Hand-over after the visit to the hospital group (resuscitation leads and purchasing)

They need an emergency cart: a wheeled cabinet with six drawers that keeps resuscitation drugs and equipment sealed until a patient collapses. Their present carts have a seal on every drawer, and teams lose time breaking them.

- **Volume and price:** 2,000 a year, at about 700 euro ex works.
- **Opening:** one gloved hand frees all six drawers in one movement, with 60 N at most. No key, no power.
- **Sealing:** they keep their stock plastic seals, with straps up to 3.5 mm; a closed loop breaks at about 90 N. Tugging at a closed drawer must not break the seal. A drawer left ajar when the cart is resealed must lock once it is shut.
- **Contents:** three drawers take the pharmacy's trays, 480 x 400 x 60 mm, lifted straight out. Two take packs 135 mm high and one takes items 210 mm high; staff want to divide up these three.
- **Load:** 25 kg of stock in all, and 90 kg of equipment spread over the top. Now and then a single drawer is overfilled, to 10 kg (tray drawers) or 18 kg (the others), and must still run.
- **Stability:** several people grab at once. With every drawer fully out, stocked, and the top bare, it must not tip.
- **Size and mass:** work surface no higher than 1,250 mm; 70 kg empty at most. The parking bay is 1,050 mm wide and 900 mm deep, wheels included.
- **Moving:** one nurse pushes with up to 170 N, through doors 800 mm clear and over 10 mm sills. Parked, it must neither roll nor pivot.
- **Environment:** indoors, wiped daily with disinfectant, knocked against door frames.

The maker builds hospital furniture in sheet steel and plastics. Its presses take no moulding longer than 800 mm. Line staff are semi-skilled, so nothing may need setting by eye.

**Design reasoning**

**Loads I design for**

I add margin to the brief: 30 kg of stock (35 N in each tray drawer, 55 N in each medium one, 85 N in the deep one) and 1,035 N on the top, 136 kg in all. One drawer alone gets 110 N (tray) or 200 N (others). The handle gets 200 N and the opening lever 150 N.

**Fitting six drawers into the bay**

1. **One stack.** Two stacks with the trays turned need 2 x 400 mm plus about 64 mm of slide spaces and tub walls before any frame. That fits the bay, but needs a second wall of slides and a second lock run, against the price. One stack on an 87 mm module gives fronts of 82, 169 and 256 mm with 5 mm gaps. Inside depths are 68, 148 and 235 mm. The work surface comes to 1,101 mm.

2. **Pushed from the end.** The body is about 788 x 610 mm. Pushed broadside through an 800 mm door it has 6 mm on each side; endwise it has 95 mm. The handle therefore stands at the right end.

3. **Steel frame, plastic skin.** On a painted sheet cabinet every knock lands on paint, and wiped chips rust. A moulded body needs sides about 870 mm long, too long for the presses. So a welded frame of S235, mostly 2 mm sheet, carries the load. ABS columns, 755 mm long, cover its corners, with PP bumpers at their feet.

**Staying upright with everything open**

4. **Casters wide apart.** The swivels stand 274 mm before and behind the middle. With a 40 mm trail turned inward, the tyres touch at 234 mm. By estimate, the empty cart restores 177 Nm and moving the drawers out takes 78 Nm; their stock takes 300 N x 0.24 m = 72 Nm. Roughly 27 Nm remain.

5. **ABS drawers.** Drawers of 1 mm steel would add some 12 kg, or 12 x 9.81 x 0.24 = 28 Nm of tipping moment. That uses up all that remains, and brings the cart to 80 kg against the 70 allowed.

6. **A heavy tie bar.** Two 4 mm channels, the sills, carry the casters. The bar that ties them at the rear measures 90 x 25 x 656 mm, weighs 11.6 kg and restores 11.6 x 9.81 x 0.43 = 49 Nm. Without it the cart tips. A bar 60 mm wide restores only 33 Nm. With 25 kg of stock that leaves 24 Nm, and a medium drawer overfilled to 18 kg takes another 132 N x 0.24 m = 32 Nm. An interlock that allows one drawer at a time would save this mass, but defeats the purpose.

7. **125 mm wheels.** To climb a 10 mm sill from rest, a wheel needs a forward force of 0.65 of its load; a 75 mm wheel needs 0.93. Either is more than 170 N on a loaded cart, so sills are taken rolling. Two diagonally opposite casters have brakes that also lock the swivel, so the parked cart cannot pivot.

**One movement, one seal**

8. **A sliding lock bar inside the right front corner.** A hinged flap over the fronts also needs only one seal, but must be swung clear and then stands in the team's way. Instead, a 3 mm steel bar has six fingers that reach through windows in the upright, each in front of a tab on a drawer. A tug presses the bar across its line of travel, into the window edges and the bar's guides. Lever and seal stay unloaded.

9. **Lever and crank.** The lever sweeps down 60 degrees. An 18 mm crank lowers the bar by 2 x 18 x sin 30° = 18 mm, and the fingers, sloped at their tips, clear the tabs about 4 mm before the end of that stroke. The same stroke draws two eyes 21 mm further apart and snaps the seal. The closed loop breaks at 90 N, on an arm of at most 21 mm: (90 x 21 + 390 for spring and friction) / 56 mm = 41 N at the hand. The eyes are 4 mm wide for the 3.5 mm straps.

10. **Over-centre spring.** It holds the lever at both ends: 54 N x 5.2 mm = 280 Nmm when locked, against about 55 Nmm from the bar's weight.

11. **Tabs that bend.** Each acetal tab is a slanted leaf, 3 mm thick and 50 mm long. It bends 4 mm to pass a raised finger: 3 x 3 x 4 / (2 x 50²) = 0.7 per cent strain. A drawer left ajar thus locks when it is pushed shut.

**Drawers, top and handle**

12. **Tub and front in one moulding.** This saves a joint and its labour. The finger scoop runs to the lower edge, so the front needs no core of its own. Floors are flat inside for the trays, with ribs below, 11 mm deep under the tray drawers and 18 mm under the others. With ribs of 7 and 12 mm an overfilled floor sags 3.4 mm in a 5 mm gap, and 2.2 mm in 3 mm under the deep drawer; left so for months, it creeps and rubs. The deeper ribs make the floors 2.7 times as stiff: a strip 24 mm wide has 1,100 mm⁴ against 400, and 3,670 against 1,350. The three larger drawers have guides for loose dividers, 144 mm high.

13. **Bought full-extension slides,** 12.7 mm thick with 457 mm of travel, leave about 430 mm clear to lift a tray out. Tenons in slots set the uprights, which gives each slide 13.1 mm with no adjustment.

14. **Ribbed work top.** Seventeen ribs run from front to back over a 420 mm opening in the steel sub-top. Each carries 61 N: 61 x 420 / 8 = 3.2 Nm on about 400 mm³, or 8 MPa. The sub-top is of 3 mm sheet. In 2 mm, the load on top gives an estimated 170 MPa at the ends of its welds, and a 200 N push adds 200 x 0.88 / 8 = 22 Nm at each upright, on about 250 mm³, or 88 MPa. Together that is 258 MPa, and S235 yields at 235. In 3 mm it is 170 x 2 / 3 = 113 MPa, and 22 Nm on about 360 mm³, or 61 MPa: 174 MPa in all.

15. **Handle in two ABS shells,** cemented, with two rows of screws 85 mm apart. A 200 N push at 1,175 mm height loads the upper row with 200 x 175 / 85 = 412 N, about 100 N a screw.

**How it is made at 2,000 a year**

- Frame: laser cut, bent at one radius per thickness, welded in stitches but all along the uprights' tops, then powder coated as a whole. The tie bar is sawn.
- Drawers: injection moulded, with two side cores for the screw bosses.
- Columns and bumpers: injection moulded in two hands, each used at diagonal corners.
- Cap, handle, work top, lock housing, tabs, bushings and dividers: injection moulded. The lever is moulded over its shaft.
- Side and back panels: thermoformed, since they are 829 and 872 mm long.
- Lock bar and cam: laser cut and zinc plated. Shaft and crank pin: turned. Spring: coiled from stainless wire.
- Tags and title strip: die cut from film. They are stuck on through a template that hangs over the drawer's front and butts on both its ends.
- Bought: slides, casters, plain bearings, nuts, washers, screws and seals.

**Order of assembly**

1. Weld the frame in a jig and coat it.
2. Fit back panel, bumpers and casters.
3. Press in the rear bearing; lower in the lock bar with its bushings and cam, and screw it on.
4. Fit columns, lock housing and front bearing.
5. Pass the lever's shaft into the cam, screw it and hook in the spring.
6. Slide the side panels down behind the columns and screw them.
7. Fit handle, cap and work top.
8. Screw in the slides; push in the drawers, lowest first.
9. Try the lock and brakes, then seal.

**Check against the brief**

- Price: not costed. One stack, one-piece drawers, diagonal corner mouldings and formed panels serve it.
- One movement, 60 N: met, about 41 N near the lever's tip, and at most 60 N from 38 mm outward.
- Stock seals, tugging, drawer ajar: met by layout, though the finger reaches only 1 mm past the tab's 3 mm tip. How hard a tug the tabs stand is to be tested.
- Trays and packs: met, with 68, 148 and 235 mm of depth for 60, 135 and 210 mm, and about 537 x 440 mm of floor behind the scoop for trays of 480 x 400 mm.
- 25 kg of stock, 90 kg on the top: to be tested. The ribs bear it, and the sub-top reaches an estimated 113 MPa at the ends of its welds. The top sags up to an estimated 3.6 mm, and more with creep. The full load on a small patch is for short periods only.
- Overfilled drawer: to be tested. Estimated sag is 3.4 / 2.7 = 1.3 mm in a 5 mm gap, and 2.2 / 2.7 = 0.8 mm in 3 mm under the deep drawer. Left so for months, the floor creeps. If that makes the sag 2.5 times as large, it comes to 3.1 and 2.0 mm and the floors stay clear; the test must cover this too.
- No tipping: met for the drawers and 25 kg of stock, with an estimated 40 Nm left; not shown with a medium drawer overfilled, since 40 - 32 = 8 Nm is too little to trust to estimates; missed once people lean on them. A load of 40 / 0.49 = 82 N on an open drawer's front tips it, and at 30 kg of stock about 55 N does. Restock one drawer at a time. Within the mass limit all four casters must stand further forward, on longer sills and with bumpers that differ front and rear, worked out for leaning hands and an overfilled drawer. The front pair alone could move only 800 - 775 = 25 mm before the cart, with casters swung out, jams in a door.
- Surface height: met, 1,101 mm.
- Mass: met, 68.2 kg. The longer sills and other bumpers asked for here, and any steel that the upper frame joints still need, have 70 - 68.2 = 1.8 kg to share.
- Bay: met, about 925 x 775 mm with the casters swung out.
- 800 mm doors: met, 610 mm, or 775 mm with the casters swung out.
- 170 N push: to be tested. Fully loaded, the sub-top reaches an estimated 174 MPa at the ends of its welds, against 235 MPa at yield. Its joints to the uprights have still to be worked out for the blow of a sill. Gussets would stand in the way of the top drawer and the lock bar.
- 10 mm sills: missed from rest, since the leading wheels carry half of 1,800 N and need 900 x 0.65 = 585 N against 170 N. Crossing them rolling is to be tested. Hit at speed with a heavy top, the frame's upper corners may take a small set. Even 200 mm wheels would need 900 x 0.48 = 432 N from rest, so the hospital group must say whether a run-up is always possible or ramps can be laid.
- Parking: met, two diagonal brakes.
- Disinfectant on ABS, and knocks: to be tested.
- 800 mm presses: met, longest moulding 755 mm.
- No setting by eye: met, for frame and fittings by jig, slots and fixed holes, and for the stuck-on labels by their template.
- Lever let go near mid-travel: open. It can hang there with the drawers still locked, since the fingers clear the tabs only after about 14 of the bar's 18 mm. A stronger spring, within the 60 N, or freer guides must be worked out.

**Still open**

The model that follows has none of the changes still asked for.

- Needed before release: the casters further forward, the lever's spring or guides, the upper frame joints under the blow of a sill, the answer about sills, the price and the tests named above.

design.py (build123d, millimetres) builds the pieces and their assembly, and ends with product, the parts list, where each made piece names the folder of its shop programs. Its other words: bodies: what moves as one, the first standing still; joins: how the copies of a body hold; joints: a tree, each at 0 in the pose drawn; stops: copies that meet at the end of a range; loops: pins that close a linkage; rolls: how it runs on the floor; springs: their two ends; order: each copy with the way it comes from, and how far; show: about six seconds of the product at work; along: threaded on before the wire is fixed; limbs: a latch, tab or flap that bends as part of its piece; carries: the load of its use; yearly: how many are made in a year; spec: the ratings, loads, sizes and flows of such a product. Part 1 of 2:

FILE: design.py
"""Six-drawer emergency cart: moulded drawers and cladding on a welded steel frame, with a breakaway lock."""
from functools import cache
from itertools import accumulate
from math import asin, cos, degrees, hypot, radians, sin, sqrt, tan

from build123d import *


# Mouldings
WALL, DRAFT, RIB_DRAFT = 3, 1, 0.5
BOSS_D, PILOT_D, CLEAR_D, CLOSE_D = 9, 3.5, 5, 4.5  # for 4.2 tapping screws
BIG_BOSS_D, BIG_PILOT_D, BIG_CLEAR_D = 11, 4.6, 6.5  # for 5.5 tapping screws
LEAN = tan(radians(DRAFT))

# Drawers, from the top down
MODULE, GAP, MODULES = 87, 5, (1, 1, 1, 2, 2, 3)
STACK_Z, FRONT_Y, FRONT_W = 1060, 265, 600
HEIGHTS = [n * MODULE - GAP for n in MODULES]
RIMS = [STACK_Z - n * MODULE for n in accumulate((0, *MODULES[:-1]))]
BROW_H, BROW_W, BROW_RISE = 47, 360, 7
SCOOP_W, SCOOP_DEPTH, POCKET_W = 460, 21, 154
BROW_SAG = BROW_RISE * (SCOOP_W / BROW_W) ** 2
TUB_W, TUB_L, TUB_R, TUB_LIP = 546, 472, 10, 6
RIB_T, FLOOR_RIB_HS, FLOOR_RIB_PITCH, SPRUE_D = 2, (11, 11, 11, 18, 18, 18), 24, 4.5
CROSS_RIBS = (11, 11, 11, 0, 0, 11)  # under the middle of a floor, to keep it clear of the drawer or pan below
PAD_X, PAD_DEPTH, PAD_PILOT_D, TAB_PAD_DEPTH, PAD_RIB = TUB_W / 2 + 8, 9.5, 3.2, 10.5, 18  # the bosses on a drawer's sides
TAG_W, TAG_H, TAG_DROP, FILM = 100, 22, 20, 0.5
STRIP_END, STRIP_H = 296, 48
DIVIDER_Y, DIVIDER_PITCH, DIVIDER_H, DIVIDER_PLAY = 245, 150, 144, 0.4
GUIDE_T, GUIDE_W, GUIDE_H, GUIDE_GAP = 2.4, 8, 70, WALL + 2 * DIVIDER_PLAY  # the ribs beside a divider's ends
FLOORS = [height - rib - WALL for height, rib in zip(HEIGHTS, FLOOR_RIB_HS)]
DIVIDER_YS = (DIVIDER_Y - DIVIDER_PITCH / 2, DIVIDER_Y + DIVIDER_PITCH / 2)

# Ball slides: the standard 12.7 x 36 x 450 section in 13.1 of side space, with holes on the 32 system
SLIDE_T, SLIDE_SPACE, SLIDE_H, SLIDE_L, SLIDE_WEB, TRAVEL = 12.7, 13.1, 36, 450, 1.2, 457
SLIDE_DROP, SLIDE_Y = 20, -240  # below the drawer's rim; its front end
SLIDE_HOLE_Y, SLIDE_PADS = 6 * 32, [60 + n * 32 for n in (0, 5, 11)]  # on the frame; behind the drawer's face

# Frame
STEEL, SILL_T = 2, 4  # each is bent at a radius of its thickness
FRAME_X, FRAME_Y, WEB_W = PAD_X + SLIDE_SPACE, 240, 70
CLINCH_D = 5.4  # the hole of an M4 clinch nut
PAN_Z, PAN_Y, PAN_LIP, GUSSET_X, GUSSET_H = 192, 243, 10, 262, 28
TENON_Y, TENON_W, SLOT_PLAY = 190, 20, 0.25  # the uprights stand in slots of pan and sub-top
SILL_W, SILL_H, SILL_L, NUT_SEAT_D = 44, 29, 578, 15  # the hole is that of a DIN 929 M12 weld nut
BRACE_L, BRACE_H, TIE_W, TIE_T = 440, 80, 90, 25
RAIL_ZS, RAIL_H, RAIL_LEG, RAIL_END, RAIL_SCREW_Y = (540, 940), 28, 22, 22, 195  # the side rails
HANDLE_RAIL_L, HANDLE_RAIL_H = 390, 40
DECK_T, DECK_Z, DECK_X, DECK_Y, DECK_LEDGE, DECK_LIP, DECK_OPENING = 3, 1068, 300, 224, 340, 26, (530, 420, 50)  # the sub-top
EAR_X, EAR_Y, EAR_H, EAR_ROOM = 280, 235, 10, 20  # its lips taper out over the uprights' flanges, against racking
SILL_Z = PAN_Z - STEEL - SILL_H

# Columns, cap and handle stand outside SIDE_X and flare to the foot on one arc
SIDE_X, FOOT_W, FLARE_R = 307, 86, 11700
FOOT_Z, CUFF_Z, SEAM_Z, HOUSING_Z = SILL_Z - WALL, 220, 975, 1058
EDGE_Y, RIDGE_FOOT, RIDGE_TOP = 22, 26, 10  # inner edge before the frame; ridge outside SIDE_X
FACET, SWEEP, RIDGE_R, CORNER_R = 59, 15, 5, 12  # slants and radii of the two front facets
LAP, BACK_GAP, JOINT = 25, WALL + 2.5, 0.5  # a column laps the side panel and covers the back panel's screws
COLUMN_BOSS_X, COLUMN_BOSS_ZS, COLUMN_RIB_Y = 11, (290, 590, 890), 5
HOOD_LEAN, HOOD_R = 3, 3000
CAP_ARCH = (1112, 1125, 35, RIDGE_R, CORNER_R)  # heights of shoulder and crown; radii of shoulder, ridge and corner
HANDLE_ARCH = (1146, 1197, 50, 9, 18)
GRIP_H, HOLE_Z, HOLE_R, GRIP_R = 36, 1121, 10, 8
CAP_BOSS_X, CAP_BOSS_YS = 23, (-150, 0, 150)
HANDLE_BOSS_ZS, HANDLE_BOSS_YS, HANDLE_RIB = (1000, 1085), (-160, -100, 100, 160), 1.4
TONGUE_H, CEMENT = 2.5, 0.1  # the lap between the handle's shells
MITRE = Vector(1, 0).rotate(Axis.Z, 90 - (FACET - SWEEP) / 2) / cos(radians(FACET + SWEEP) / 2)  # from the ridge to 1 mm under both facets
HANDLE_PARTING = RIDGE_TOP + HANDLE_ARCH[3] * MITRE.X

# Work top and panels
TOP_Z, TOP_W, TOP_D, TOP_H, TOP_CROWN = 1065, 612, 536, 40, 7
TRAY_W, TRAY_D, TRAY_DEPTH = 564, 504, 4
TOP_BOSSES, TOP_RIB_PITCH, TOP_RIB_COUNT, TOP_RIB = (540, 430), (30, 100), (17, 5), 1.5
PANEL_W, PANEL_PLAY, PANEL_TOP, FIELD_MARGIN, FIELD_H = 486, 1.2, 990, 70, 3
BACK_W, BACK_TOP, BACK_SCREW_X, BACK_SCREW_ZS = 624, 1064, 306, (230, 490, 750, 1010)

# Lock
SHAFT_X, SHAFT_Z, LEVER_Y = 325, 1019, -271
LEVER_UP, SWING, HUB_R, LEVER_L, TIP_R, LEVER_T, LEVER_WALL = 23, 60, 17, 56, 5.5, 20, 2.5
RECESS_Z = (992, 1045)
LEVER_EYE_X, FIXED_EYE_X, EYE_Z, EYE_DEPTH = 12, 22, -17, 4.5  # from the shaft, and behind the lever: both eyes lie on one level line
EYE_W, EYE_T, EYE_H, STRAP_D = 4, 3, 6, 2  # they take the straps of stock seals, to 3.5
HOUSING_BOSS_X, HOUSING_BOSS_ZS = 13, (984, 1041)
SHAFT_D, KNURL_D, KNURL_L, FLATS = 9.9, 8, 17.5, 7
BEARING_D, BORE_D, BEARING_L, THRUST_D, THRUST_T = 10, 12, 5, 18, 1  # a stock flanged plain bearing
CAM_T, END_PLAY, CRANK_R, CAM_W, THREAD_L, PIN_PRESS, WASHER_T = 5, 0.5, 18, 21, 9, 0.028, 1
PIN_D, PIN_L, PIN_SEAT_D, PIN_GROOVE_D, PIN_GROOVE_W, PIN_GROOVE_Z = 6, 15, 5, 4.4, 2, 11.5
BAR_X, BAR_W, BAR_T, BAR_GAP, BAR_PLAY, BAR_HEAD = 335, 15, 3, 9, 0.6, (-3, 16)
FINGER_X, FINGER_H, FINGER_DROP, RAMP_W, RAMP_H = 289, 16, 56, 5, 9
BUSH_D, BUSH_FOOT_D, BUSH_ZS = 7, 12, (440, 660, 870)
TAB_L, TAB_FOOT, TAB_H, TAB_RISE, TAB_GAP, TAB_DROP, TAB_PADS = 50, 32, 12, 9, 2.5, 58, (58, 74)
SPRING_D, SPRING_WIRE, SPRING_COILS, SPRING_FREE = 9, 1.4, 18, 39
HOOK_DROP = 2  # the spring's fixed hook lies below the shaft, clear of the top slide
BUSH_L = BAR_GAP + BAR_T + BAR_PLAY / 2
FLATS_L = CAM_T - 0.2  # so that the screw clamps the cam
STROKE = 2 * CRANK_R * sin(radians(SWING / 2))
CAM_Y = -FRAME_Y + STEEL + THRUST_T + END_PLAY
COLLAR_Y = LEVER_Y + END_PLAY + THRUST_T
BAR_Y = -FRAME_Y + STEEL + BAR_GAP
TAB_Y = BAR_Y + BAR_T + TAB_GAP
SHAFT_L = CAM_Y - LEVER_Y
PIN_AT = Vector(SHAFT_X + CRANK_R * cos(radians(SWING / 2)), CAM_Y + CAM_T, SHAFT_Z + STROKE / 2)
SPRING_FROM = Vector(FRAME_X - 1, PIN_AT.Y + PIN_GROOVE_Z, SHAFT_Z - HOOK_DROP)  # the top of the hook, behind the upright's bridge
SPRING_WAY = (PIN_AT + (0, PIN_GROOVE_Z, 0) - SPRING_FROM).normalized()
SPRING_L = (PIN_AT + (0, PIN_GROOVE_Z, 0) - SPRING_FROM).length + (PIN_GROOVE_D + SPRING_WIRE) / 2

# Casters: 125 wheels, M12 stems
CASTER_X, CASTER_Y, TRAIL = 350, 274, 40
WHEEL_D, HUB_D, GUARD_D, WHEEL_W, AXLE_D = 125, 104, 66, 32, 8
STEM_D, STEM_L, HEX_AF, RACE_D, RACE_Z, RACE_H = 12, 25, 22, 44, 143, 9
FORK_W, FORK_T = 46, 3
PEDAL_AT, PEDAL_SWING = (76, 134), 25
BUMPER_HOLE_D, BUMPER_SCREW_XS, BUMPER_SCREW_Y = 27, (-7, 7), 236

CORNERS = [(1, -1), (-1, 1), (-1, -1), (1, 1)]  # right front, left rear, left front, right rear
UP = (Align.CENTER, Align.CENTER, Align.MIN)
DOWN = (Align.CENTER, Align.CENTER, Align.MAX)


def across_x(x):
    """Sketches in y and z, extrudes to the right."""
    return Plane.YZ.offset(x)


def across_y(y):
    """Sketches in x and z, extrudes to the front."""
    return Plane.XZ.offset(-y)


def patch(u0, u1, v0, v1, mode=Mode.ADD):
    """A rectangle between limits."""
    return Polygon((u0, v0), (u1, v0), (u1, v1), (u0, v1), align=None, mode=mode)


def other_hand(part):
    with BuildPart() as mirrored:
        add(part)
        mirror(about=Plane.YZ, mode=Mode.REPLACE)
    return mirrored.part


# ---------------------------------------------------------------- Frame


def side_width(z):
    """How far the cladding stands outside SIDE_X at height z."""
    return FOOT_W - FLARE_R + sqrt(FLARE_R**2 - (z - FOOT_Z) ** 2)


def panel_seat(z):
    """The x of a side panel's inner face at height z."""
    return SIDE_X + side_width(z) - 2 * WALL - PANEL_PLAY


def flare(z):
    """The angle by which the cladding leans in at height z."""
    return degrees(asin((z - FOOT_Z) / FLARE_R))


def tenon_slots():
    """Slots that set the four uprights, and with them the slides, at their distance"""
    with BuildSketch() as slots:
        with GridLocations(2 * FRAME_X + STEEL, 2 * TENON_Y, 2, 2):
            Rectangle(STEEL + SLOT_PLAY, TENON_W + SLOT_PLAY)
    return slots.sketch


def folded(t, *points):
    """The section of sheet t thick, left of a line through its outer corners."""
    with BuildSketch() as section:
        with BuildLine():
            Polyline(*points)
            offset(amount=t, side=Side.LEFT, kind=Kind.INTERSECTION)
        make_face()
        for corner in points[1:-1]:
            outer, inner = section.vertices().sort_by_distance(corner)[:2]
            fillet(outer, 2 * t)
            fillet(section.vertices().sort_by_distance(inner)[0], t)
    return section.sketch


def make_pan():
    """Bottom pan; the origin is the middle of its top face."""
    lip_x, wing_x = CASTER_X - SILL_W / 2, panel_seat(PAN_Z) - JOINT
    with BuildPart() as pan:
        with BuildSketch(Plane.YZ):
            add(folded(STEEL, (PAN_Y, -GUSSET_H), (PAN_Y, 0), (-PAN_Y, 0), (-PAN_Y, -GUSSET_H)))
        extrude(amount=lip_x, both=True)
        with BuildSketch(Plane.XZ):  # the lips deepen into gussets at the sills
            Polygon((-SIDE_X, -GUSSET_H), (SIDE_X, -GUSSET_H), (GUSSET_X, -PAN_LIP), (-GUSSET_X, -PAN_LIP), align=None)
        extrude(amount=PAN_Y, both=True, mode=Mode.SUBTRACT)
        with BuildSketch() as wings:  # they lie between sills and uprights, clear of the bends by a relief
            patch(lip_x, wing_x, -PAN_Y, PAN_Y)
            fillet(wings.vertices().group_by(Axis.X)[-1], STEEL)
            with Locations((lip_x + STEEL / 2, 0)), GridLocations(0, 2 * PAN_Y, 1, 2):
                SlotOverall(5 * STEEL, STEEL, rotation=90, mode=Mode.SUBTRACT)
            mirror(about=Plane.YZ)
        extrude(amount=-STEEL)
        extrude(tenon_slots(), amount=-STEEL, mode=Mode.SUBTRACT)
    return pan.part


def make_sill():
    """Channel with a weld nut for each of two casters, and M4 threads for the bumpers"""
    with BuildPart() as sill:
        with BuildSketch(Plane.XZ):
            add(folded(SILL_T, (-SILL_W / 2, SILL_H), (-SILL_W / 2, 0), (SILL_W / 2, 0), (SILL_W / 2, SILL_H)))
        extrude(amount=SILL_L / 2, both=True)
        with GridLocations(0, 2 * CASTER_Y, 1, 2):
            Hole(NUT_SEAT_D / 2)
        with Locations([(x, side * BUMPER_SCREW_Y) for x in BUMPER_SCREW_XS for side in (1, -1)]):
            Hole(4 / 2)
    return sill.part


def make_tie():
    """Bar that ties the sills at the rear; it is also the counterweight for the drawers' rated stock"""
    with BuildPart() as tie:
        Box(2 * CASTER_X - SILL_W, TIE_W, TIE_T)
    return tie.part


def make_brace():
    """Plate that joins a front and a rear upright at the foot, against racking"""
    with BuildPart() as brace:
        with BuildSketch():
            RectangleRounded(BRACE_L, BRACE_H, STEEL, align=(Align.CENTER, Align.MIN))
        extrude(amount=STEEL)
    return brace.part


def make_side_rail():
    """Angle that a side panel is screwed to; its ends lie in notches of the uprights"""
    heel = RAIL_H - RAIL_END / 2
    with BuildPart() as rail:
        with BuildSketch(Plane.XZ):
            add(folded(STEEL, (-RAIL_END / 2, 0), (heel, 0), (heel, RAIL_LEG)))
        extrude(amount=FRAME_Y - LAP, both=True)
        Box(RAIL_END, 2 * FRAME_Y, STEEL, align=UP)
        with GridLocations(0, 2 * RAIL_SCREW_Y, 1, 2):
            Hole(CLINCH_D / 2)
    return rail.part


def make_handle_rail():
    """Channel between the right uprights for the handle's lower screws"""
    half, leg = HANDLE_RAIL_H / 2, SIDE_X + WALL - FRAME_X - STEEL
    with BuildPart() as rail:
        with BuildSketch(Plane.XZ):
            add(folded(STEEL, (-half, leg), (-half, 0), (half, 0), (half, leg)))
        extrude(amount=HANDLE_RAIL_L / 2, both=True)
        with Locations([(0, y) for y in HANDLE_BOSS_YS]):
            Hole(BIG_CLEAR_D / 2)
    return rail.part


def make_upright(kind):
    """Steel angle, drawn for the right front corner; the origin is the foot of its heel"""
    height = DECK_Z - PAN_Z
    edge = [(panel_seat(z) - FRAME_X - 0.1, z - PAN_Z) for z in (PAN_Z, (PAN_Z + DECK_Z) / 2, DECK_Z)]
    with BuildPart() as upright:
        with BuildSketch():
            add(folded(STEEL, (0, WEB_W), (0, 0), (2 * WEB_W, 0)))
        extrude(amount=height)
        with BuildSketch(Plane.XZ):  # the flange's edge backs the side panel
            with BuildLine():
                ThreePointArc(*edge)
                Polyline(edge[2], (0, height), (0, 0), edge[0])
            make_face()
        extrude(amount=-WEB_W, mode=Mode.INTERSECT)
        with Locations((STEEL / 2, FRAME_Y - TENON_Y, height / 2)):
            Box(STEEL, TENON_W, height + 2 * (STEEL - SLOT_PLAY))
        with BuildSketch(Plane.XZ):
            with Locations((-FRAME_X, -PAN_Z)):
                with Locations([Location((panel_seat(z), z), flare(z)) for z in RAIL_ZS]):
                    Rectangle(2 * STEEL, RAIL_END + SLOT_PLAY)
                with Locations([(SIDE_X + COLUMN_BOSS_X, z) for z in COLUMN_BOSS_ZS]):
                    Circle(CLEAR_D / 2)
                if kind == "rear":
                    with Locations([(BACK_SCREW_X, z) for z in BACK_SCREW_ZS]):
                        Circle(CLINCH_D / 2)
                if kind == "lock":
                    with Locations([(SIDE_X + HOUSING_BOSS_X, z) for z in HOUSING_BOSS_ZS]):
                        Circle(CLEAR_D / 2)
                    with Locations([(BAR_X, z) for z in BUSH_ZS]):
                        Circle(CLINCH_D / 2)
                    with Locations((SHAFT_X, SHAFT_Z)):
                        Circle(BORE_D / 2)
        extrude(amount=-STEEL, mode=Mode.SUBTRACT)
        with BuildSketch(Plane.YZ):
            with Locations((FRAME_Y, -PAN_Z)):
                with Locations([(-SLIDE_HOLE_Y, z - SLIDE_DROP) for z in RIMS]):
                    Circle(CLINCH_D / 2)
                if kind == "lock":  # windows that stop the fingers both ways, and a bridge for the spring's hook
                    with Locations([(BAR_Y + BAR_T / 2, z - FINGER_DROP - STROKE / 2) for z in RIMS]):
                        Rectangle(BAR_T + 2 * BAR_PLAY, FINGER_H + STROKE)
                    with Locations((SPRING_FROM.Y, SPRING_FROM.Z)), GridLocations(0, 7, 1, 2):
                        Circle(2.1)
        extrude(amount=STEEL, mode=Mode.SUBTRACT)
    return upright.part


def make_sub_top():
    """Open steel deck for work top, cap and handle; the origin is the middle of its underside"""
    with BuildPart() as deck:
        with BuildSketch(Plane.YZ):
            add(folded(DECK_T, (-PAN_Y, DECK_LIP), (-PAN_Y, 0), (PAN_Y, 0), (PAN_Y, DECK_LIP)))
        extrude(amount=DECK_LEDGE, both=True)
        with BuildSketch(Plane.XZ):
            Polygon((EAR_X, DECK_LIP), (DECK_LEDGE, EAR_H), (DECK_LEDGE, DECK_LIP), align=None)
            mirror(about=Plane.YZ)
        extrude(amount=PAN_Y, both=True, mode=Mode.SUBTRACT)
        with BuildSketch():
            patch(DECK_X, DECK_LEDGE, -EAR_Y, EAR_Y)
        extrude(amount=DECK_T, mode=Mode.SUBTRACT)
        with BuildSketch(Plane.XZ):
            add(folded(DECK_T, (DECK_X, 0), (SIDE_X, 0), (SIDE_X, DECK_LIP)))
        extrude(amount=DECK_Y, both=True)
        with BuildSketch():  # the opening gives a driver room at the handle's upper screws
            RectangleRounded(*DECK_OPENING)
            add(tenon_slots())
        extrude(amount=DECK_T, mode=Mode.SUBTRACT)
        with GridLocations(*TOP_BOSSES, 2, 2):
            Hole(CLEAR_D / 2)
        with Locations([(-SIDE_X - CAP_BOSS_X, y) for y in CAP_BOSS_YS]):
            Hole(BIG_CLEAR_D / 2)
        with Locations(across_x(SIDE_X)), Locations([(y, HANDLE_BOSS_ZS[1] - DECK_Z) for y in HANDLE_BOSS_YS]):
            Hole(BIG_CLEAR_D / 2, DECK_T)
    return deck.part


# ---------------------------------------------------------------- Cladding


def corner_section(z, inset):
    """Plan of the right front corner at height z, about its inner edge at the frame's face."""
    width = side_width(z)
    ridge = RIDGE_FOOT - (RIDGE_FOOT - RIDGE_TOP) * (FOOT_W - width) / (FOOT_W - side_width(SEAM_Z))
    nose = -EDGE_Y - ridge * tan(radians(FACET))
    shoulder = nose + (width - ridge) * tan(radians(SWEEP))
    back = 2 * LAP
    with BuildSketch() as section:
        Polygon((-back * LEAN + EDGE_Y * -LEAN, back), (0, -EDGE_Y), (ridge, nose), (width + (shoulder - LAP) * LEAN, shoulder),
                (width + LAP * LEAN, back), align=None)
        if inset:
            offset(amount=-inset, kind=Kind.INTERSECTION)
        front = section.vertices().sort_by(Axis.Y)[:3].sort_by(Axis.X)
        fillet(front[2], CORNER_R - inset)
        fillet(front[:2], RIDGE_R - inset)
    return section.sketch


def corner_body(z0, z1, inset=0):
    """The solid corner from z0 to z1, with draft on both ends."""
    with BuildPart() as body:
        for z in (z0 - WALL, (z0 + z1) / 2, z1 + WALL):
            with BuildSketch(Plane.XY.offset(z - z0)):
                add(corner_section(z, inset))
        loft()
        for z, way in ((0, 1), (z1 - z0, -1)):
            split(bisect_by=Plane((0, LAP, z), z_dir=(0, tan(radians(RIB_DRAFT)), way)))
    return body.part

def corner_opening(height):
    """What is cut from the back of a corner: its outer wall laps the side panel, its inner wall stops at the frame."""
    with BuildPart() as opening:
        with BuildSketch(Plane.XY.offset(-LAP)):
            patch(-LAP, LAP, -BACK_GAP, 3 * LAP)
            patch(-LAP, 2 * FOOT_W, LAP, 3 * LAP)
        extrude(amount=height + 2 * LAP)
    return opening.part


def bosses(plane, spots, length, d=BOSS_D, pilot=PILOT_D):
    """Cored screw bosses, from their ends on the plane to their roots."""
    with BuildPart() as posts:
        with BuildSketch(plane):
            with Locations(spots):
                Circle(d / 2)
        extrude(amount=length, taper=-RIB_DRAFT)
        with BuildSketch(plane):
            with Locations(spots):
                Circle(pilot / 2)
        extrude(amount=length, taper=RIB_DRAFT, mode=Mode.SUBTRACT)
    return posts.part


def make_column():
    """Right front column: a channel, open to the back, with three ribbed bosses."""
    spots = [(COLUMN_BOSS_X, z - CUFF_Z) for z in COLUMN_BOSS_ZS]
    with BuildPart() as room:
        add(corner_body(CUFF_Z, SEAM_Z, WALL))
        add(corner_opening(SEAM_Z - CUFF_Z))
        with BuildSketch(across_y(-COLUMN_RIB_Y)):  # ribs that tie the bosses to the walls
            with Locations([(x + BOSS_D / 3, z) for x, z in spots]):
                Rectangle(FOOT_W, 1.2, align=(Align.MIN, Align.CENTER))
        extrude(amount=3 * LAP, taper=-RIB_DRAFT, mode=Mode.SUBTRACT)
        add(bosses(Plane.XZ, spots, 3 * LAP), mode=Mode.SUBTRACT)
    with BuildPart() as column:
        add(corner_body(CUFF_Z, SEAM_Z))
        add(room.part, mode=Mode.SUBTRACT)
    return column.part


def bumper_body(inset=0):
    with BuildPart() as body:
        with BuildSketch(Plane.XY.offset(inset)):
            add(corner_section(CUFF_Z, inset))
        with BuildSketch(Plane.XY.offset(CUFF_Z - FOOT_Z)):
            add(corner_section(CUFF_Z, inset - (CUFF_Z - FOOT_Z) * LEAN))
        loft()
        fillet(body.faces().sort_by(Axis.Z)[0].edges().sort_by(Axis.Y)[:-1], 4 - inset)
    return body.part

def make_bumper():
    """Right front cuff; its floor is screwed under the sill, and clears the caster's hexagon."""
    with BuildPart() as bumper:
        add(bumper_body())
        add(bumper_body(WALL), mode=Mode.SUBTRACT)
        add(corner_opening(CUFF_Z - FOOT_Z), rotation=(DRAFT, 0, 0), mode=Mode.SUBTRACT)
        with Locations((CASTER_X - SIDE_X, FRAME_Y - CASTER_Y)):
            Hole(BUMPER_HOLE_D / 2)
        with Locations([(CASTER_X - SIDE_X + x, FRAME_Y - BUMPER_SCREW_Y) for x in BUMPER_SCREW_XS]):
            Hole(CLOSE_D / 2)
    return bumper.part


EYE_PLACE = Plane.XZ.location * Pos(SHAFT_X - SIDE_X + FIXED_EYE_X, SHAFT_Z - SEAM_Z + EYE_Z, EDGE_Y)


def housing_body(inset=0):
    low, high = RECESS_Z[0] - SEAM_Z - inset / 2, RECESS_Z[1] - SEAM_Z + inset
    floor = inset - EDGE_Y
    with BuildPart() as body:
        add(corner_body(SEAM_Z, HOUSING_Z, inset))
        with BuildSketch(Plane.YZ):  # the recess in which the lever lies
            Polygon((floor - 20, low - 16), (floor, low), (floor, high), (floor - 20, high + 4), align=None)
        extrude(amount=FOOT_W, both=True, mode=Mode.SUBTRACT)
    return body.part


def make_housing():
    """Lock housing, with the seat of the shaft's front bearing and the seal's fixed eye."""
    shaft = (SHAFT_X - SIDE_X, SHAFT_Z - SEAM_Z)
    with BuildPart() as housing:
        add(housing_body())
        add(housing_body(WALL), mode=Mode.SUBTRACT)
        add(corner_opening(HOUSING_Z - SEAM_Z), mode=Mode.SUBTRACT)
        add(bosses(Plane.XZ, [(HOUSING_BOSS_X, z - SEAM_Z) for z in HOUSING_BOSS_ZS], 2 * LAP) & housing_body(WALL / 2))
        with BuildSketch(across_y(-EDGE_Y)):
            with Locations(shaft):
                Circle(BORE_D / 2 + WALL)
        collar = housing.pending_faces[0]
        extrude(amount=-COLLAR_Y - FRAME_Y - EDGE_Y, taper=DRAFT)
        extrude(collar, amount=-2 * WALL, taper=DRAFT)
        with BuildSketch(EYE_PLACE):
            Rectangle(EYE_T, EYE_W + 2 * WALL)
            with GridLocations(0, EYE_W + WALL + 1, 1, 2):  # its legs are long in the line of the seal's pull
                Rectangle(2 * EYE_T, WALL - 0.2)
        extrude(amount=-LEVER_Y - FRAME_Y - EDGE_Y - END_PLAY, taper=DRAFT)
        add(housing_pins(), mode=Mode.SUBTRACT)
    return housing.part


def housing_pins():
    """The seat of the front bearing, and the window that opens the fixed eye from behind."""
    with BuildPart() as pins:
        with BuildSketch(across_y(FRAME_Y + COLLAR_Y)):
            with Locations((SHAFT_X - SIDE_X, SHAFT_Z - SEAM_Z)):
                Circle(BORE_D / 2)
        extrude(amount=-LAP, taper=-RIB_DRAFT)
        with BuildSketch(Plane(EYE_PLACE).offset(EYE_H)):
            Rectangle(EYE_T, EYE_W)
        extrude(amount=-EYE_H - 2 * WALL, taper=-3)
    return pins.part


def arch_body(shoulder, crown, radius, ridge_r, corner_r, inset):
    """The corner's facets carried over an arch from front to back; the origin is the middle of its inner edge at the seam."""
    head, foot = Vector(nose_y(shoulder), shoulder - SEAM_Z), Vector(nose_y(SEAM_Z - LAP), -LAP)
    ridge = RIDGE_TOP + inset * MITRE.X
    with BuildSketch(across_x(ridge)) as arch:
        with BuildLine():
            Polyline((-head.X, head.Y), (-foot.X, foot.Y), foot, head)
            ThreePointArc(head, (0, crown - SEAM_Z), (-head.X, head.Y))
        make_face()
        fillet(arch.vertices().group_by(Axis.Y)[-1], radius)
        if inset:
            offset(amount=-inset * MITRE.Y)
    axis = Vector(side_width(SEAM_Z) - LAP * LEAN, 0) - Vector(FLARE_R, SEAM_Z - FOOT_Z).normalized() * HOOD_R
    with BuildPart() as body:
        extrude(arch.sketch, amount=FOOT_W - LAP, taper=SWEEP)
        extrude(arch.sketch, amount=inset - ridge, taper=FACET)
        with BuildSketch(Plane.XZ):  # the flank runs on from the columns and curves inward
            with Locations(Location(axis, 180)):
                Circle(HOOD_R - inset)
        extrude(amount=2 * FRAME_Y, both=True, mode=Mode.INTERSECT)
        split(bisect_by=Plane.XY.offset(-inset))
        fillet(body.faces().sort_by(Axis.X)[-1].edges().sort_by(Axis.Z)[1:], corner_r - inset)
        fillet([edge for edge in body.edges() if edge.center().Z > 1 and abs(edge.center().X - ridge) < 0.01], ridge_r - inset)
    return body.part


def nose_y(z):
    """How far the ridge of cap and handle stands from the middle at height z."""
    return FRAME_Y + EDGE_Y + RIDGE_TOP * tan(radians(FACET)) - (z - SEAM_Z) * tan(radians(HOOD_LEAN))


def cap_body(inset=0):
    with BuildPart() as body:
        add(arch_body(*CAP_ARCH, inset))
        split(bisect_by=across_x(inset + 0.1).rotated((0, RIB_DRAFT, 0)))
    return body.part


def deck_notch():
    """Opens the inner wall of cap and handle for the frame"""
    with BuildPart() as notch:
        with BuildSketch(across_x(-1)):
            Trapezoid(2 * (FRAME_Y + BACK_GAP + 2), DECK_Z + DECK_T + JOINT - SEAM_Z, 90 - DRAFT, align=(Align.CENTER, Align.MIN))
            with GridLocations(2 * PAN_Y - STEEL, 0, 2, 1):
                Trapezoid(4 * DECK_T, DECK_Z + EAR_ROOM - SEAM_Z, 90 - DRAFT, align=(Align.CENTER, Align.MIN))
        extrude(amount=RIDGE_TOP)
    return notch.part


def make_cap():
    """Left cap, drawn as if for the right side; three bosses stand on the sub-top."""
    seat = DECK_Z + DECK_T
    with BuildPart() as room:
        add(cap_body(WALL))
        add(bosses(Plane.XY.offset(seat - SEAM_Z), [(CAP_BOSS_X, y) for y in CAP_BOSS_YS], CAP_ARCH[1] - seat, BIG_BOSS_D, BIG_PILOT_D), mode=Mode.SUBTRACT)
    with BuildPart() as cap:
        add(cap_body())
        add(room.part, mode=Mode.SUBTRACT)
        add(deck_notch(), mode=Mode.SUBTRACT)
    return cap.part


@cache
def handle_body(inset=0):
    shoulder, crown = HANDLE_ARCH[:2]
    radius = (nose_y(shoulder) ** 2 + (crown - shoulder) ** 2) / (2 * (crown - shoulder))
    with BuildSketch(across_x(HANDLE_PARTING)) as hand_hole:
        with Locations((0, crown - SEAM_Z - radius)):
            Circle(radius - GRIP_H + inset)
        patch(-radius, radius, HOLE_Z - SEAM_Z - inset, radius, Mode.INTERSECT)
        fillet(hand_hole.vertices(), HOLE_R + inset)
    with BuildPart() as body:
        add(arch_body(*HANDLE_ARCH, inset))
        extrude(hand_hole.sketch, amount=FOOT_W, both=True, taper=-DRAFT, mode=Mode.SUBTRACT)
        fillet([edge for face in body.faces() for mouth in face.inner_wires() for edge in mouth.edges()], GRIP_R - inset)
    return body.part


def handle_lap(inset, height):
    """All that lies so far under the handle's skin at the parting, drawn out into the outer shell"""
    with BuildPart() as lap:
        add(handle_body(inset))
        split(bisect_by=Plane.XY.offset(HOLE_R))
        split(bisect_by=across_x(HANDLE_PARTING))
    return extrude(lap.faces().sort_by(Axis.X)[0], height, dir=(1, 0, 0), mode=Mode.PRIVATE)


def make_handle(keep):
    """The outer (Keep.TOP) or inner shell; a tongue of the inner lies in a rebate of the outer, whose two rows of bosses are screwed to the frame."""
    lower, upper = ([(y, z - SEAM_Z) for y in HANDLE_BOSS_YS] for z in HANDLE_BOSS_ZS)
    with BuildPart() as posts:
        add(bosses(across_x(WALL), lower + upper, 2 * LAP, BIG_BOSS_D, BIG_PILOT_D))
        with BuildSketch(across_x(2 * WALL + 1)):  # a rib joins each pair
            for (y, low), (_, high) in zip(lower, upper):
                patch(y - HANDLE_RIB / 2, y + HANDLE_RIB / 2, low + BIG_PILOT_D, high - BIG_PILOT_D)
        extrude(amount=2 * LAP, taper=-RIB_DRAFT)
    with BuildPart() as shell:
        add(handle_body())
        add(handle_body(WALL), mode=Mode.SUBTRACT)
        split(bisect_by=across_x(HANDLE_PARTING), keep=keep)
        if keep == Keep.TOP:
            add(handle_lap(WALL / 2, TONGUE_H + CEMENT), mode=Mode.SUBTRACT)
        else:
            add(handle_lap(WALL / 2 + CEMENT, TONGUE_H) - handle_lap(WALL, TONGUE_H))
        with BuildSketch(Plane.YZ):  # room for the lock housing
            patch(-2 * FRAME_Y, LAP + JOINT - FRAME_Y, -1, HOUSING_Z - SEAM_Z)
        extrude(amount=FOOT_W, both=True, mode=Mode.SUBTRACT)
        if keep == Keep.TOP:
            add(posts.part & handle_body(WALL / 2))
        else:
            add(deck_notch(), mode=Mode.SUBTRACT)
            with BuildSketch(across_x(WALL)):
                with Locations(upper):
                    Circle(BIG_BOSS_D / 2 + 2)
                    Circle(BIG_BOSS_D / 2 + 0.15, mode=Mode.SUBTRACT)
            extrude(amount=WALL)
            with Locations(Plane.YZ), Locations(upper):
                Hole(BIG_CLEAR_D / 2)
    return shell.part


def top_body(inset=0):
    with BuildPart() as body:
        with BuildSketch():
            RectangleRounded(TOP_W - 2 * inset, TOP_D - 2 * inset, 5 - inset)
        extrude(amount=TOP_H + TOP_CROWN, taper=DRAFT)
        with BuildSketch(Plane.YZ):  # the side rims rise toward the middle
            with BuildLine():
                crown = SagittaArc((-TOP_D / 2, TOP_H - inset), (TOP_D / 2, TOP_H - inset), TOP_CROWN - 0.5)
                Polyline(crown @ 0, (-TOP_D / 2, 0), (TOP_D / 2, 0), crown @ 1)
            make_face()
        extrude(amount=TOP_W, both=True, mode=Mode.INTERSECT)
        with BuildSketch(Plane.XY.offset(TOP_H - TRAY_DEPTH - inset)):
            RectangleRounded(TRAY_W + inset, TRAY_D + inset, 12 + inset / 2)
        extrude(amount=TRAY_DEPTH + TOP_CROWN + inset, taper=-45, mode=Mode.SUBTRACT)
        fillet(body.faces().filter_by(Plane.XY).sort_by(Axis.Z)[1].edges(), 6 + inset)
        if not inset:
            fillet(body.faces().filter_by(GeomType.CYLINDER).sort_by(Axis.Z)[-1].outer_wire().edges(), 1.5)
    return body.part


def top_notch():
    """Opens the work top's sides for the sub-top"""
    with BuildPart() as notch:
        with BuildSketch(Plane.YZ):
            Trapezoid(2 * (PAN_Y + WALL), DECK_Z + DECK_LIP + 1 - TOP_Z, 87, align=(Align.CENTER, Align.MIN))
        extrude(amount=TOP_W, both=True)
    return notch.part


def make_top():
    """Work top with a low rim; its ribs and bosses stand on the sub-top, and the cross ribs run on over the uprights."""
    seat = Plane.XY.offset(DECK_Z + DECK_T - TOP_Z)
    with BuildPart() as ribs:
        with BuildSketch(seat):
            with GridLocations(TOP_RIB_PITCH[0], 0, TOP_RIB_COUNT[0], 1):
                Rectangle(TOP_RIB, 2 * (FRAME_Y - TUB_R))
        extrude(amount=TOP_H, taper=-RIB_DRAFT)
        with BuildSketch(seat):
            with GridLocations(0, TOP_RIB_PITCH[1], 1, TOP_RIB_COUNT[1]):
                Rectangle(2 * (FRAME_X + STEEL), TOP_RIB)
        extrude(amount=TOP_H, taper=-RIB_DRAFT)
        add(bosses(seat, GridLocations(*TOP_BOSSES, 2, 2).local_locations, TOP_H))
        add(top_body(WALL / 2), mode=Mode.INTERSECT)
    with BuildPart() as top:
        add(top_body())
        add(top_body(WALL), mode=Mode.SUBTRACT)
        add(top_notch(), mode=Mode.SUBTRACT)
        add(ribs.part)
    return top.part


PANEL_FOOT, PANEL_HEAD = (Vector(panel_seat(z), 0, z) for z in (SILL_Z + JOINT, PANEL_TOP))
PANEL_L, BACK_Z = (PANEL_HEAD - PANEL_FOOT).length, (PAN_Z + BACK_TOP) / 2
PANEL_PLANE = Plane((PANEL_FOOT + PANEL_HEAD) / 2, x_dir=PANEL_HEAD - PANEL_FOOT, z_dir=Vector(0, 1, 0).cross(PANEL_HEAD - PANEL_FOOT))
RAIL_PLACES = [Pos(panel_seat(z), 0, z) * Rot(Y=-90 - flare(z)) for z in RAIL_ZS]
SIDE_SCREWS = [at * Pos(0, side * RAIL_SCREW_Y, -WALL) * Rot(X=180) for at in RAIL_PLACES for side in (1, -1)]
SIDE_PANEL = (PANEL_L, PANEL_W, PANEL_L**2 / (8 * FLARE_R))
BACK_PANEL = (BACK_TOP - PAN_Z, BACK_W, 0)
SIDE_HOLES = [PANEL_PLANE.to_local_coords(at.position) for at in SIDE_SCREWS]
BACK_HOLES = [Vector(z - BACK_Z, side * BACK_SCREW_X, WALL) for side in (1, -1) for z in BACK_SCREW_ZS]


def crowned(length, width, crown, lift, trim):
    """All that lies under a sheet which is crowned along x."""
    half = length / 2 + trim
    sag = crown * (2 * half / length) ** 2
    with BuildPart() as body:
        with BuildSketch(Plane.XZ):
            with BuildLine():
                ends = (-half, lift + crown - sag), (half, lift + crown - sag)
                SagittaArc(*ends, sag) if crown else Line(*ends)
                Polyline(ends[0], (-half, -LAP), (half, -LAP), ends[1])
            make_face()
        extrude(amount=width / 2 + trim, both=True)
    return body.part


def panel_body(length, width, crown, lift=0, trim=0):
    """All that lies under one face of a formed panel with a raised field."""
    with BuildPart() as body:
        with BuildSketch(Plane.XY.offset(lift)):
            RectangleRounded(length - 2 * FIELD_MARGIN + lift / 2, width - 2 * FIELD_MARGIN + lift / 2, 2 * LAP + lift / 4)
        extrude(amount=LAP / 2, taper=60)
        add(crowned(length, width, crown, lift + FIELD_H, trim), mode=Mode.INTERSECT)
        add(crowned(length, width, crown, lift, trim))
    return body.part


def make_panel(length, width, crown, holes):
    """Side or back panel"""
    with BuildPart() as panel:
        add(panel_body(length, width, crown, WALL))
        add(panel_body(length, width, crown), mode=Mode.SUBTRACT)
        with Locations(holes):
            Hole(CLEAR_D / 2)
    return panel.part


# ---------------------------------------------------------------- Drawers


def scoop(height, inset):
    """The hollow under the brow, and the finger pocket that rises behind the brow."""
    with BuildPart() as limit:
        with BuildSketch(across_y(0)):
            with BuildLine():
                brow = SagittaArc((-SCOOP_W / 2, inset - BROW_H - BROW_SAG), (SCOOP_W / 2, inset - BROW_H - BROW_SAG), BROW_SAG)
                Polyline(brow @ 0, (-SCOOP_W / 2, -2 * height), (SCOOP_W / 2, -2 * height), brow @ 1)
            make_face()
        extrude(amount=2 * SCOOP_DEPTH, both=True)
        with BuildSketch(Plane.XY.offset(inset - WALL)):
            patch(-POCKET_W / 2 - inset, POCKET_W / 2 + inset, WALL + 1 - 1.5 * inset, 2 * SCOOP_DEPTH)
        extrude(amount=-BROW_H - WALL, taper=-DRAFT)
    with BuildPart() as dish:
        with BuildSketch():
            with BuildLine():
                edge = SCOOP_W / 2 - 1
                bell = Spline((-edge, inset - 0.2), (0, inset + SCOOP_DEPTH), (edge, inset - 0.2), tangents=[(1, 0)] * 3)
                Polyline(bell @ 0, (-edge, -TUB_R), (edge, -TUB_R), bell @ 1)
            make_face()
        extrude(amount=height + 1, dir=(0, LEAN, -1))
        add(limit.part, mode=Mode.INTERSECT)
    return dish.part


def tub_body(height, inset=0, depth=None):
    """The tub as a solid; the origin is the middle of the front's top edge."""
    with BuildPart() as body:
        with BuildSketch() as plan:
            patch(inset - TUB_W / 2, TUB_W / 2 - inset, inset, TUB_L - inset)
            fillet(plan.vertices().group_by(Axis.Y)[-1], TUB_R - inset)
            if inset == WALL:
                fillet(plan.vertices().group_by(Axis.Y)[0], WALL)
        extrude(amount=-(depth or height), taper=DRAFT)
        if inset == WALL:
            fillet(body.faces().sort_by(Axis.Z)[0].edges(), 2)
        add(scoop(height, inset), mode=Mode.SUBTRACT)
    return body.part


def make_drawer(n):
    """Tub and front in one piece, with a flat floor; n counts from the top."""
    height, floor = HEIGHTS[n], FLOORS[n]
    inside_x = TUB_W / 2 - WALL - floor * LEAN
    room = tub_body(height, WALL, floor)
    pads = [(y, -SLIDE_DROP) for y in SLIDE_PADS]
    tab_pads = [(FRONT_Y + TAB_Y + y, -TAB_DROP) for y in TAB_PADS]
    with BuildPart() as ribs:  # under the floor
        with BuildSketch(Plane.XY.offset(-height)):
            with Locations((0, DIVIDER_Y)):
                with GridLocations(FLOOR_RIB_PITCH, 0, TUB_W // FLOOR_RIB_PITCH - 1, 1):
                    Rectangle(RIB_T, 2 * DIVIDER_Y)
                if CROSS_RIBS[n]:
                    with GridLocations(0, FLOOR_RIB_PITCH, 1, CROSS_RIBS[n]):
                        Rectangle(TUB_W, RIB_T)
                Circle(SPRUE_D / 2)
        extrude(amount=FLOOR_RIB_HS[n] + 1, taper=-RIB_DRAFT)
        add(tub_body(height, WALL / 2), mode=Mode.INTERSECT)
    with BuildPart() as drawer:
        add(tub_body(height))
        with BuildSketch():  # the front's wings hide the slides
            Polygon((TUB_W / 2 - 1, 0), (FRONT_W / 2 - 1, 0), (FRONT_W / 2, 1), (FRONT_W / 2, WALL), (TUB_W / 2 - 6, WALL + 0.6), (TUB_W / 2 - 6, 0), align=None)
            mirror(about=Plane.YZ)
        extrude(amount=hypot(height, height * LEAN), dir=(0, LEAN, -1))
        with BuildSketch() as lip:
            patch(-TUB_W / 2 - TUB_LIP, TUB_W / 2 + TUB_LIP, 2, TUB_L + TUB_LIP)
            fillet(lip.vertices().group_by(Axis.Y)[-1], TUB_R + TUB_LIP)
        extrude(amount=-WALL)
        for side, spots, pilot, depth in ((1, pads, PAD_PILOT_D, PAD_DEPTH), (-1, pads, PAD_PILOT_D, PAD_DEPTH), (1, tab_pads, PILOT_D, TAB_PAD_DEPTH)):
            face = Plane((side * PAD_X, 0, 0), x_dir=(0, 1, 0), z_dir=(-side, 0, 0))
            places = [(y, -side * z) for y, z in spots]
            with BuildSketch(face):
                with Locations(places):
                    Circle(BOSS_D / 2)
            extrude(amount=PAD_DEPTH + 1, taper=-DRAFT)
            if spots is pads:
                with BuildSketch(face.offset(PAD_X - TUB_W / 2 - TUB_LIP)):  # crossed ribs brace the slides' bosses
                    with Locations(places):
                        Rectangle(RIB_T, 2 * PAD_RIB)
                        Rectangle(2 * PAD_RIB, RIB_T)
                extrude(amount=TUB_LIP + 1, taper=-DRAFT)
            with Locations(face), Locations(places):
                Cylinder(pilot / 2, depth, align=UP, mode=Mode.SUBTRACT)
        add([room, mirror(room, Plane.XY.offset(-floor - WALL / 2), mode=Mode.PRIVATE)], mode=Mode.SUBTRACT)
        add(ribs.part)
        if floor > DIVIDER_H:
            with BuildSketch(Plane.XY.offset(-floor)):  # pairs of ribs on the walls take the dividers
                with Locations([(0, y) for y in DIVIDER_YS]), GridLocations(2 * inside_x + GUIDE_T - GUIDE_W, GUIDE_GAP + GUIDE_T, 2, 2):
                    Rectangle(GUIDE_W + GUIDE_T, GUIDE_T)
            extrude(amount=GUIDE_H, taper=RIB_DRAFT)
    return drawer.part


def make_divider():
    """Stands across a drawer, with five slots for the subdivider"""
    half = TUB_W / 2 - WALL - FLOORS[-1] * LEAN - DIVIDER_PLAY
    with BuildPart() as divider:
        with BuildSketch() as outline:
            Trapezoid(2 * half, DIVIDER_H, 90 + DRAFT, align=(Align.CENTER, Align.MIN))
            fillet(outline.vertices(), WALL)
            with Locations((0, DIVIDER_H)), GridLocations(MODULE, 0, 5, 1):
                Rectangle(WALL + DIVIDER_PLAY, DIVIDER_H, mode=Mode.SUBTRACT)
        extrude(amount=WALL)
    return divider.part

def make_subdivider():
    """Halved over two dividers"""
    with BuildPart() as subdivider:
        with BuildSketch():
            RectangleRounded(DIVIDER_PITCH + 2 * TUB_R + 2 * WALL, DIVIDER_H, WALL, align=(Align.CENTER, Align.MIN))
            with GridLocations(DIVIDER_PITCH, 0, 2, 1):
                Rectangle(WALL + DIVIDER_PLAY, DIVIDER_H + 2 * DIVIDER_PLAY, mode=Mode.SUBTRACT)
        extrude(amount=WALL)
    return subdivider.part


def make_tag():
    with BuildPart() as tag:
        with BuildSketch():
            RectangleRounded(TAG_W, TAG_H, 1)
        extrude(amount=FILM)
    return tag.part


def make_strip():
    """Title strip; it runs on from the top drawer's tag, whose middle is the origin."""
    start, top = TAG_W / 2 + JOINT, TAG_H / 2
    with BuildPart() as strip:
        with BuildSketch() as outline:
            with BuildLine():
                Polyline((start, -top), (start, top), (STRIP_END, top))
                SagittaArc((STRIP_END, top), (STRIP_END - 12, top - STRIP_H), 3)
                SagittaArc((STRIP_END - 12, top - STRIP_H), (start, -top), -6)
            make_face()
            fillet(outline.vertices().group_by(Axis.X)[0], 1)
            fillet(outline.vertices().sort_by(Axis.X)[-2:], 5)
        extrude(amount=FILM)
    return strip.part


# ---------------------------------------------------------------- Lock


def lever_outline():
    with BuildSketch() as outline:
        with BuildLine():
            hub = CenterArc((0, 0), HUB_R, 100, 225)
            back = TangentArc(hub @ 0, (LEVER_L, TIP_R + 1), tangent=-(hub % 0))
            tip = JernArc(back @ 1, back % 1, TIP_R, -148)
            TangentArc(tip @ 1, hub @ 1, tangent=tip % 1)
        make_face()
        fillet(outline.vertices().sort_by_distance(hub @ 1)[0], 12)
    return outline.sketch.rotate(Axis.Z, LEVER_UP)


def lever_body(inset=0):
    with BuildPart() as body:
        with BuildSketch():
            add(lever_outline())
            if inset:
                offset(amount=-inset)
        extrude(amount=LEVER_T - inset, taper=2)
        fillet(body.faces().sort_by(Axis.Z)[-1].edges(), 4 - inset)
    return body.part

def eye_pin():
    """The hole of the lever's eye, with its lead-in, and the side core that runs on to the right."""
    mouth = LEVER_EYE_X + EYE_T / 2
    with BuildPart() as pin:
        with BuildSketch(Plane((0, EYE_Z, -EYE_DEPTH))):
            Polygon((mouth - 2 * EYE_T, 0), (2 * LEVER_L, 0), (2 * LEVER_L, EYE_W / 2 + 0.5), (mouth, EYE_W / 2 + 0.5), (mouth - 1, EYE_W / 2),
                    (mouth - 2 * EYE_T, EYE_W / 2), align=None)
        revolve(axis=Axis((0, EYE_Z, -EYE_DEPTH), (1, 0, 0)))
    return pin.part


def make_lever():
    """Hollow paddle with the seal's moving eye behind it, moulded over the shaft's knurl."""
    eye = Vector(LEVER_EYE_X, EYE_Z)
    with BuildPart() as lever:
        add(lever_body())
        with BuildSketch():
            SlotCenterPoint(eye / 2, eye, EYE_W + 2 * WALL)
        extrude(amount=LEVER_WALL)
        with BuildSketch():
            with Locations(eye):
                RectangleRounded(EYE_T, EYE_W + 2 * LEVER_WALL, 0.5)
        extrude(amount=-EYE_DEPTH - EYE_W, taper=RIB_DRAFT)
        add(eye_pin(), mode=Mode.SUBTRACT)
        add(lever_body(LEVER_WALL), mode=Mode.SUBTRACT)
        with BuildSketch():
            Circle(KNURL_D / 2 + LEVER_WALL)
        extrude(amount=LEVER_T - LEVER_WALL, taper=-DRAFT)
        Cylinder(KNURL_D / 2, KNURL_L, align=UP, mode=Mode.SUBTRACT)
    return lever.part


def make_shaft():
    """Knurled for the lever below z = 0; two flats and an M4 thread for the cam"""
    with BuildPart() as shaft:
        Cylinder(KNURL_D / 2, KNURL_L, align=DOWN)
        Cylinder(SHAFT_D / 2, SHAFT_L + FLATS_L, align=UP)
        with Locations((0, 0, SHAFT_L)), GridLocations(0, FLATS + SHAFT_D, 1, 2):
            Box(SHAFT_D, SHAFT_D, FLATS_L, align=UP, mode=Mode.SUBTRACT)
        with Locations((0, 0, SHAFT_L + FLATS_L)):
            Hole(2, THREAD_L)
    return shaft.part


def make_cam():
    """Crank plate on the shaft's flats"""
    with BuildSketch() as bore:
        Circle(SHAFT_D / 2 + 0.1)
        Rectangle(2 * SHAFT_D, FLATS + 0.2, mode=Mode.INTERSECT)
    with BuildPart() as cam:
        with BuildSketch():
            SlotCenterPoint((CRANK_R / 2, 0), (CRANK_R, 0), CAM_W)
            add(bore.sketch, mode=Mode.SUBTRACT)
        extrude(amount=CAM_T)
        with Locations((CRANK_R, 0)):
            Hole(PIN_SEAT_D / 2)
    return cam.part


def make_pin():
    """Crank pin, pressed into the cam; the spring hooks into its groove"""
    with BuildPart() as pin:
        Cylinder(PIN_SEAT_D / 2 + PIN_PRESS / 2, CAM_T, align=DOWN)
        Cylinder(PIN_D / 2, PIN_L, align=UP)
        chamfer(pin.edges().sort_by(Axis.Z)[0], 0.3)
        with BuildSketch(Plane.XY.offset(PIN_GROOVE_Z)):
            Circle(PIN_D)
            Circle(PIN_GROOVE_D / 2, mode=Mode.SUBTRACT)
        extrude(amount=PIN_GROOVE_W / 2, both=True, mode=Mode.SUBTRACT)
    return pin.part


def make_bar():
    """Lock bar with a level slot for the crank pin, at whose height its origin lies; a finger's ramp bends the tab of a drawer that is ajar aside"""
    tip, bottoms = FINGER_X - BAR_X, [z - FINGER_DROP - FINGER_H / 2 - PIN_AT.Z for z in RIMS]
    with BuildPart() as bar:
        with BuildSketch() as outline:
            patch(-BAR_W / 2, BAR_W / 2, bottoms[-1], bottoms[0] + FINGER_H)
            patch(*BAR_HEAD, bottoms[0], FINGER_H / 2)
            for z in bottoms:
                Polygon((tip, z), (0, z), (0, z + FINGER_H), (tip + RAMP_W, z + FINGER_H), (tip, z + FINGER_H - RAMP_H), align=None)
            fillet(outline.vertices(), BAR_T / 2)
            SlotCenterPoint(((PIN_AT.X + SHAFT_X + CRANK_R) / 2 - BAR_X, 0), (PIN_AT.X - 1 - BAR_X, 0), PIN_D + 0.4, mode=Mode.SUBTRACT)
            with Locations([(0, z + STROKE / 2 - PIN_AT.Z) for z in BUSH_ZS]):
                SlotCenterToCenter(STROKE + 2, BUSH_D + BAR_PLAY, rotation=90, mode=Mode.SUBTRACT)
        extrude(amount=BAR_T)
    return bar.part


def make_bush():
    """Guide bushing: its foot carries the bar, its neck runs in the slot"""
    with BuildPart() as bush:
        with BuildSketch():
            Circle(BUSH_FOOT_D / 2)
        extrude(amount=BAR_GAP - BAR_PLAY / 2, taper=DRAFT)
        with BuildSketch():
            Circle(BUSH_D / 2)
        extrude(amount=BUSH_L, taper=RIB_DRAFT)
        with BuildSketch():
            Circle(2.1)
        extrude(amount=BUSH_L, taper=-RIB_DRAFT, mode=Mode.SUBTRACT)
    return bush.part


TAB_BACK = [(0, TAB_RISE), (TAB_L, 0), (TAB_L + TAB_FOOT, 0)]


def make_tab():
    """Slanted leaf whose tip butts on a finger, and bends past it when the drawer shuts"""
    with BuildPart() as tab:
        with BuildSketch(Plane.XZ):
            Polygon(*TAB_BACK, *[(x, z + WALL) for x, z in reversed(TAB_BACK)], align=None)
        extrude(amount=TAB_H / 2, both=True)
        with Locations((TAB_PADS[0], 0)):
            Hole(CLOSE_D / 2)
        with BuildSketch():  # a peg keeps it level
            with Locations((TAB_PADS[1], 0)):
                Circle(PILOT_D / 2 - 0.1)
        extrude(amount=-WALL)
    return tab.part


def make_spring():
    with BuildPart() as spring:
        Cylinder(SPRING_D / 2, SPRING_L, align=UP)
        Hole(SPRING_D / 2 - SPRING_WIRE)
    return spring.part


# ---------------------------------------------------------------- Bought parts


def make_seal(keep):
    """Breakaway seal through both eyes, about the lever's origin: one strap, drawn as the loop (Keep.BOTTOM) and tag into which it snaps"""
    left, waist, right = LEVER_EYE_X - 2.8, LEVER_EYE_X + 4.2, FIXED_EYE_X + 4.3
    top, low = EYE_Z - 0.9, EYE_Z - 6.6
    with BuildPart() as seal:
        with BuildLine(Plane.XY.offset(-EYE_DEPTH)) as loop:
            FilletPolyline((left, top), (right, top), (right, low), (waist + 1.6, low), (waist + 1.6, top - 2.2), (waist - 1.6, top - 2.2),
                           (waist - 1.6, low + 1), (left, low + 1), radius=0.6 * STRAP_D, close=True)
        with BuildSketch(Plane(loop.wire() @ 0, z_dir=loop.wire() % 0)):
            Circle(STRAP_D / 2)
        sweep()
        split(bisect_by=across_x(waist), keep=keep)
        if keep == Keep.TOP:
            with BuildSketch(Plane((right, low, -EYE_DEPTH), x_dir=(1, 0, 0), z_dir=(0, 1, 2.4))):
                Polygon((-1, 0), (0, 1), (3, -2), (9, -12), (9, -18), (-12, -23), (13, -36), (12.5, -37), (-19, -23), (3, -10), (1, -3), align=None)
            extrude(amount=0.6, both=True)
    return seal.part
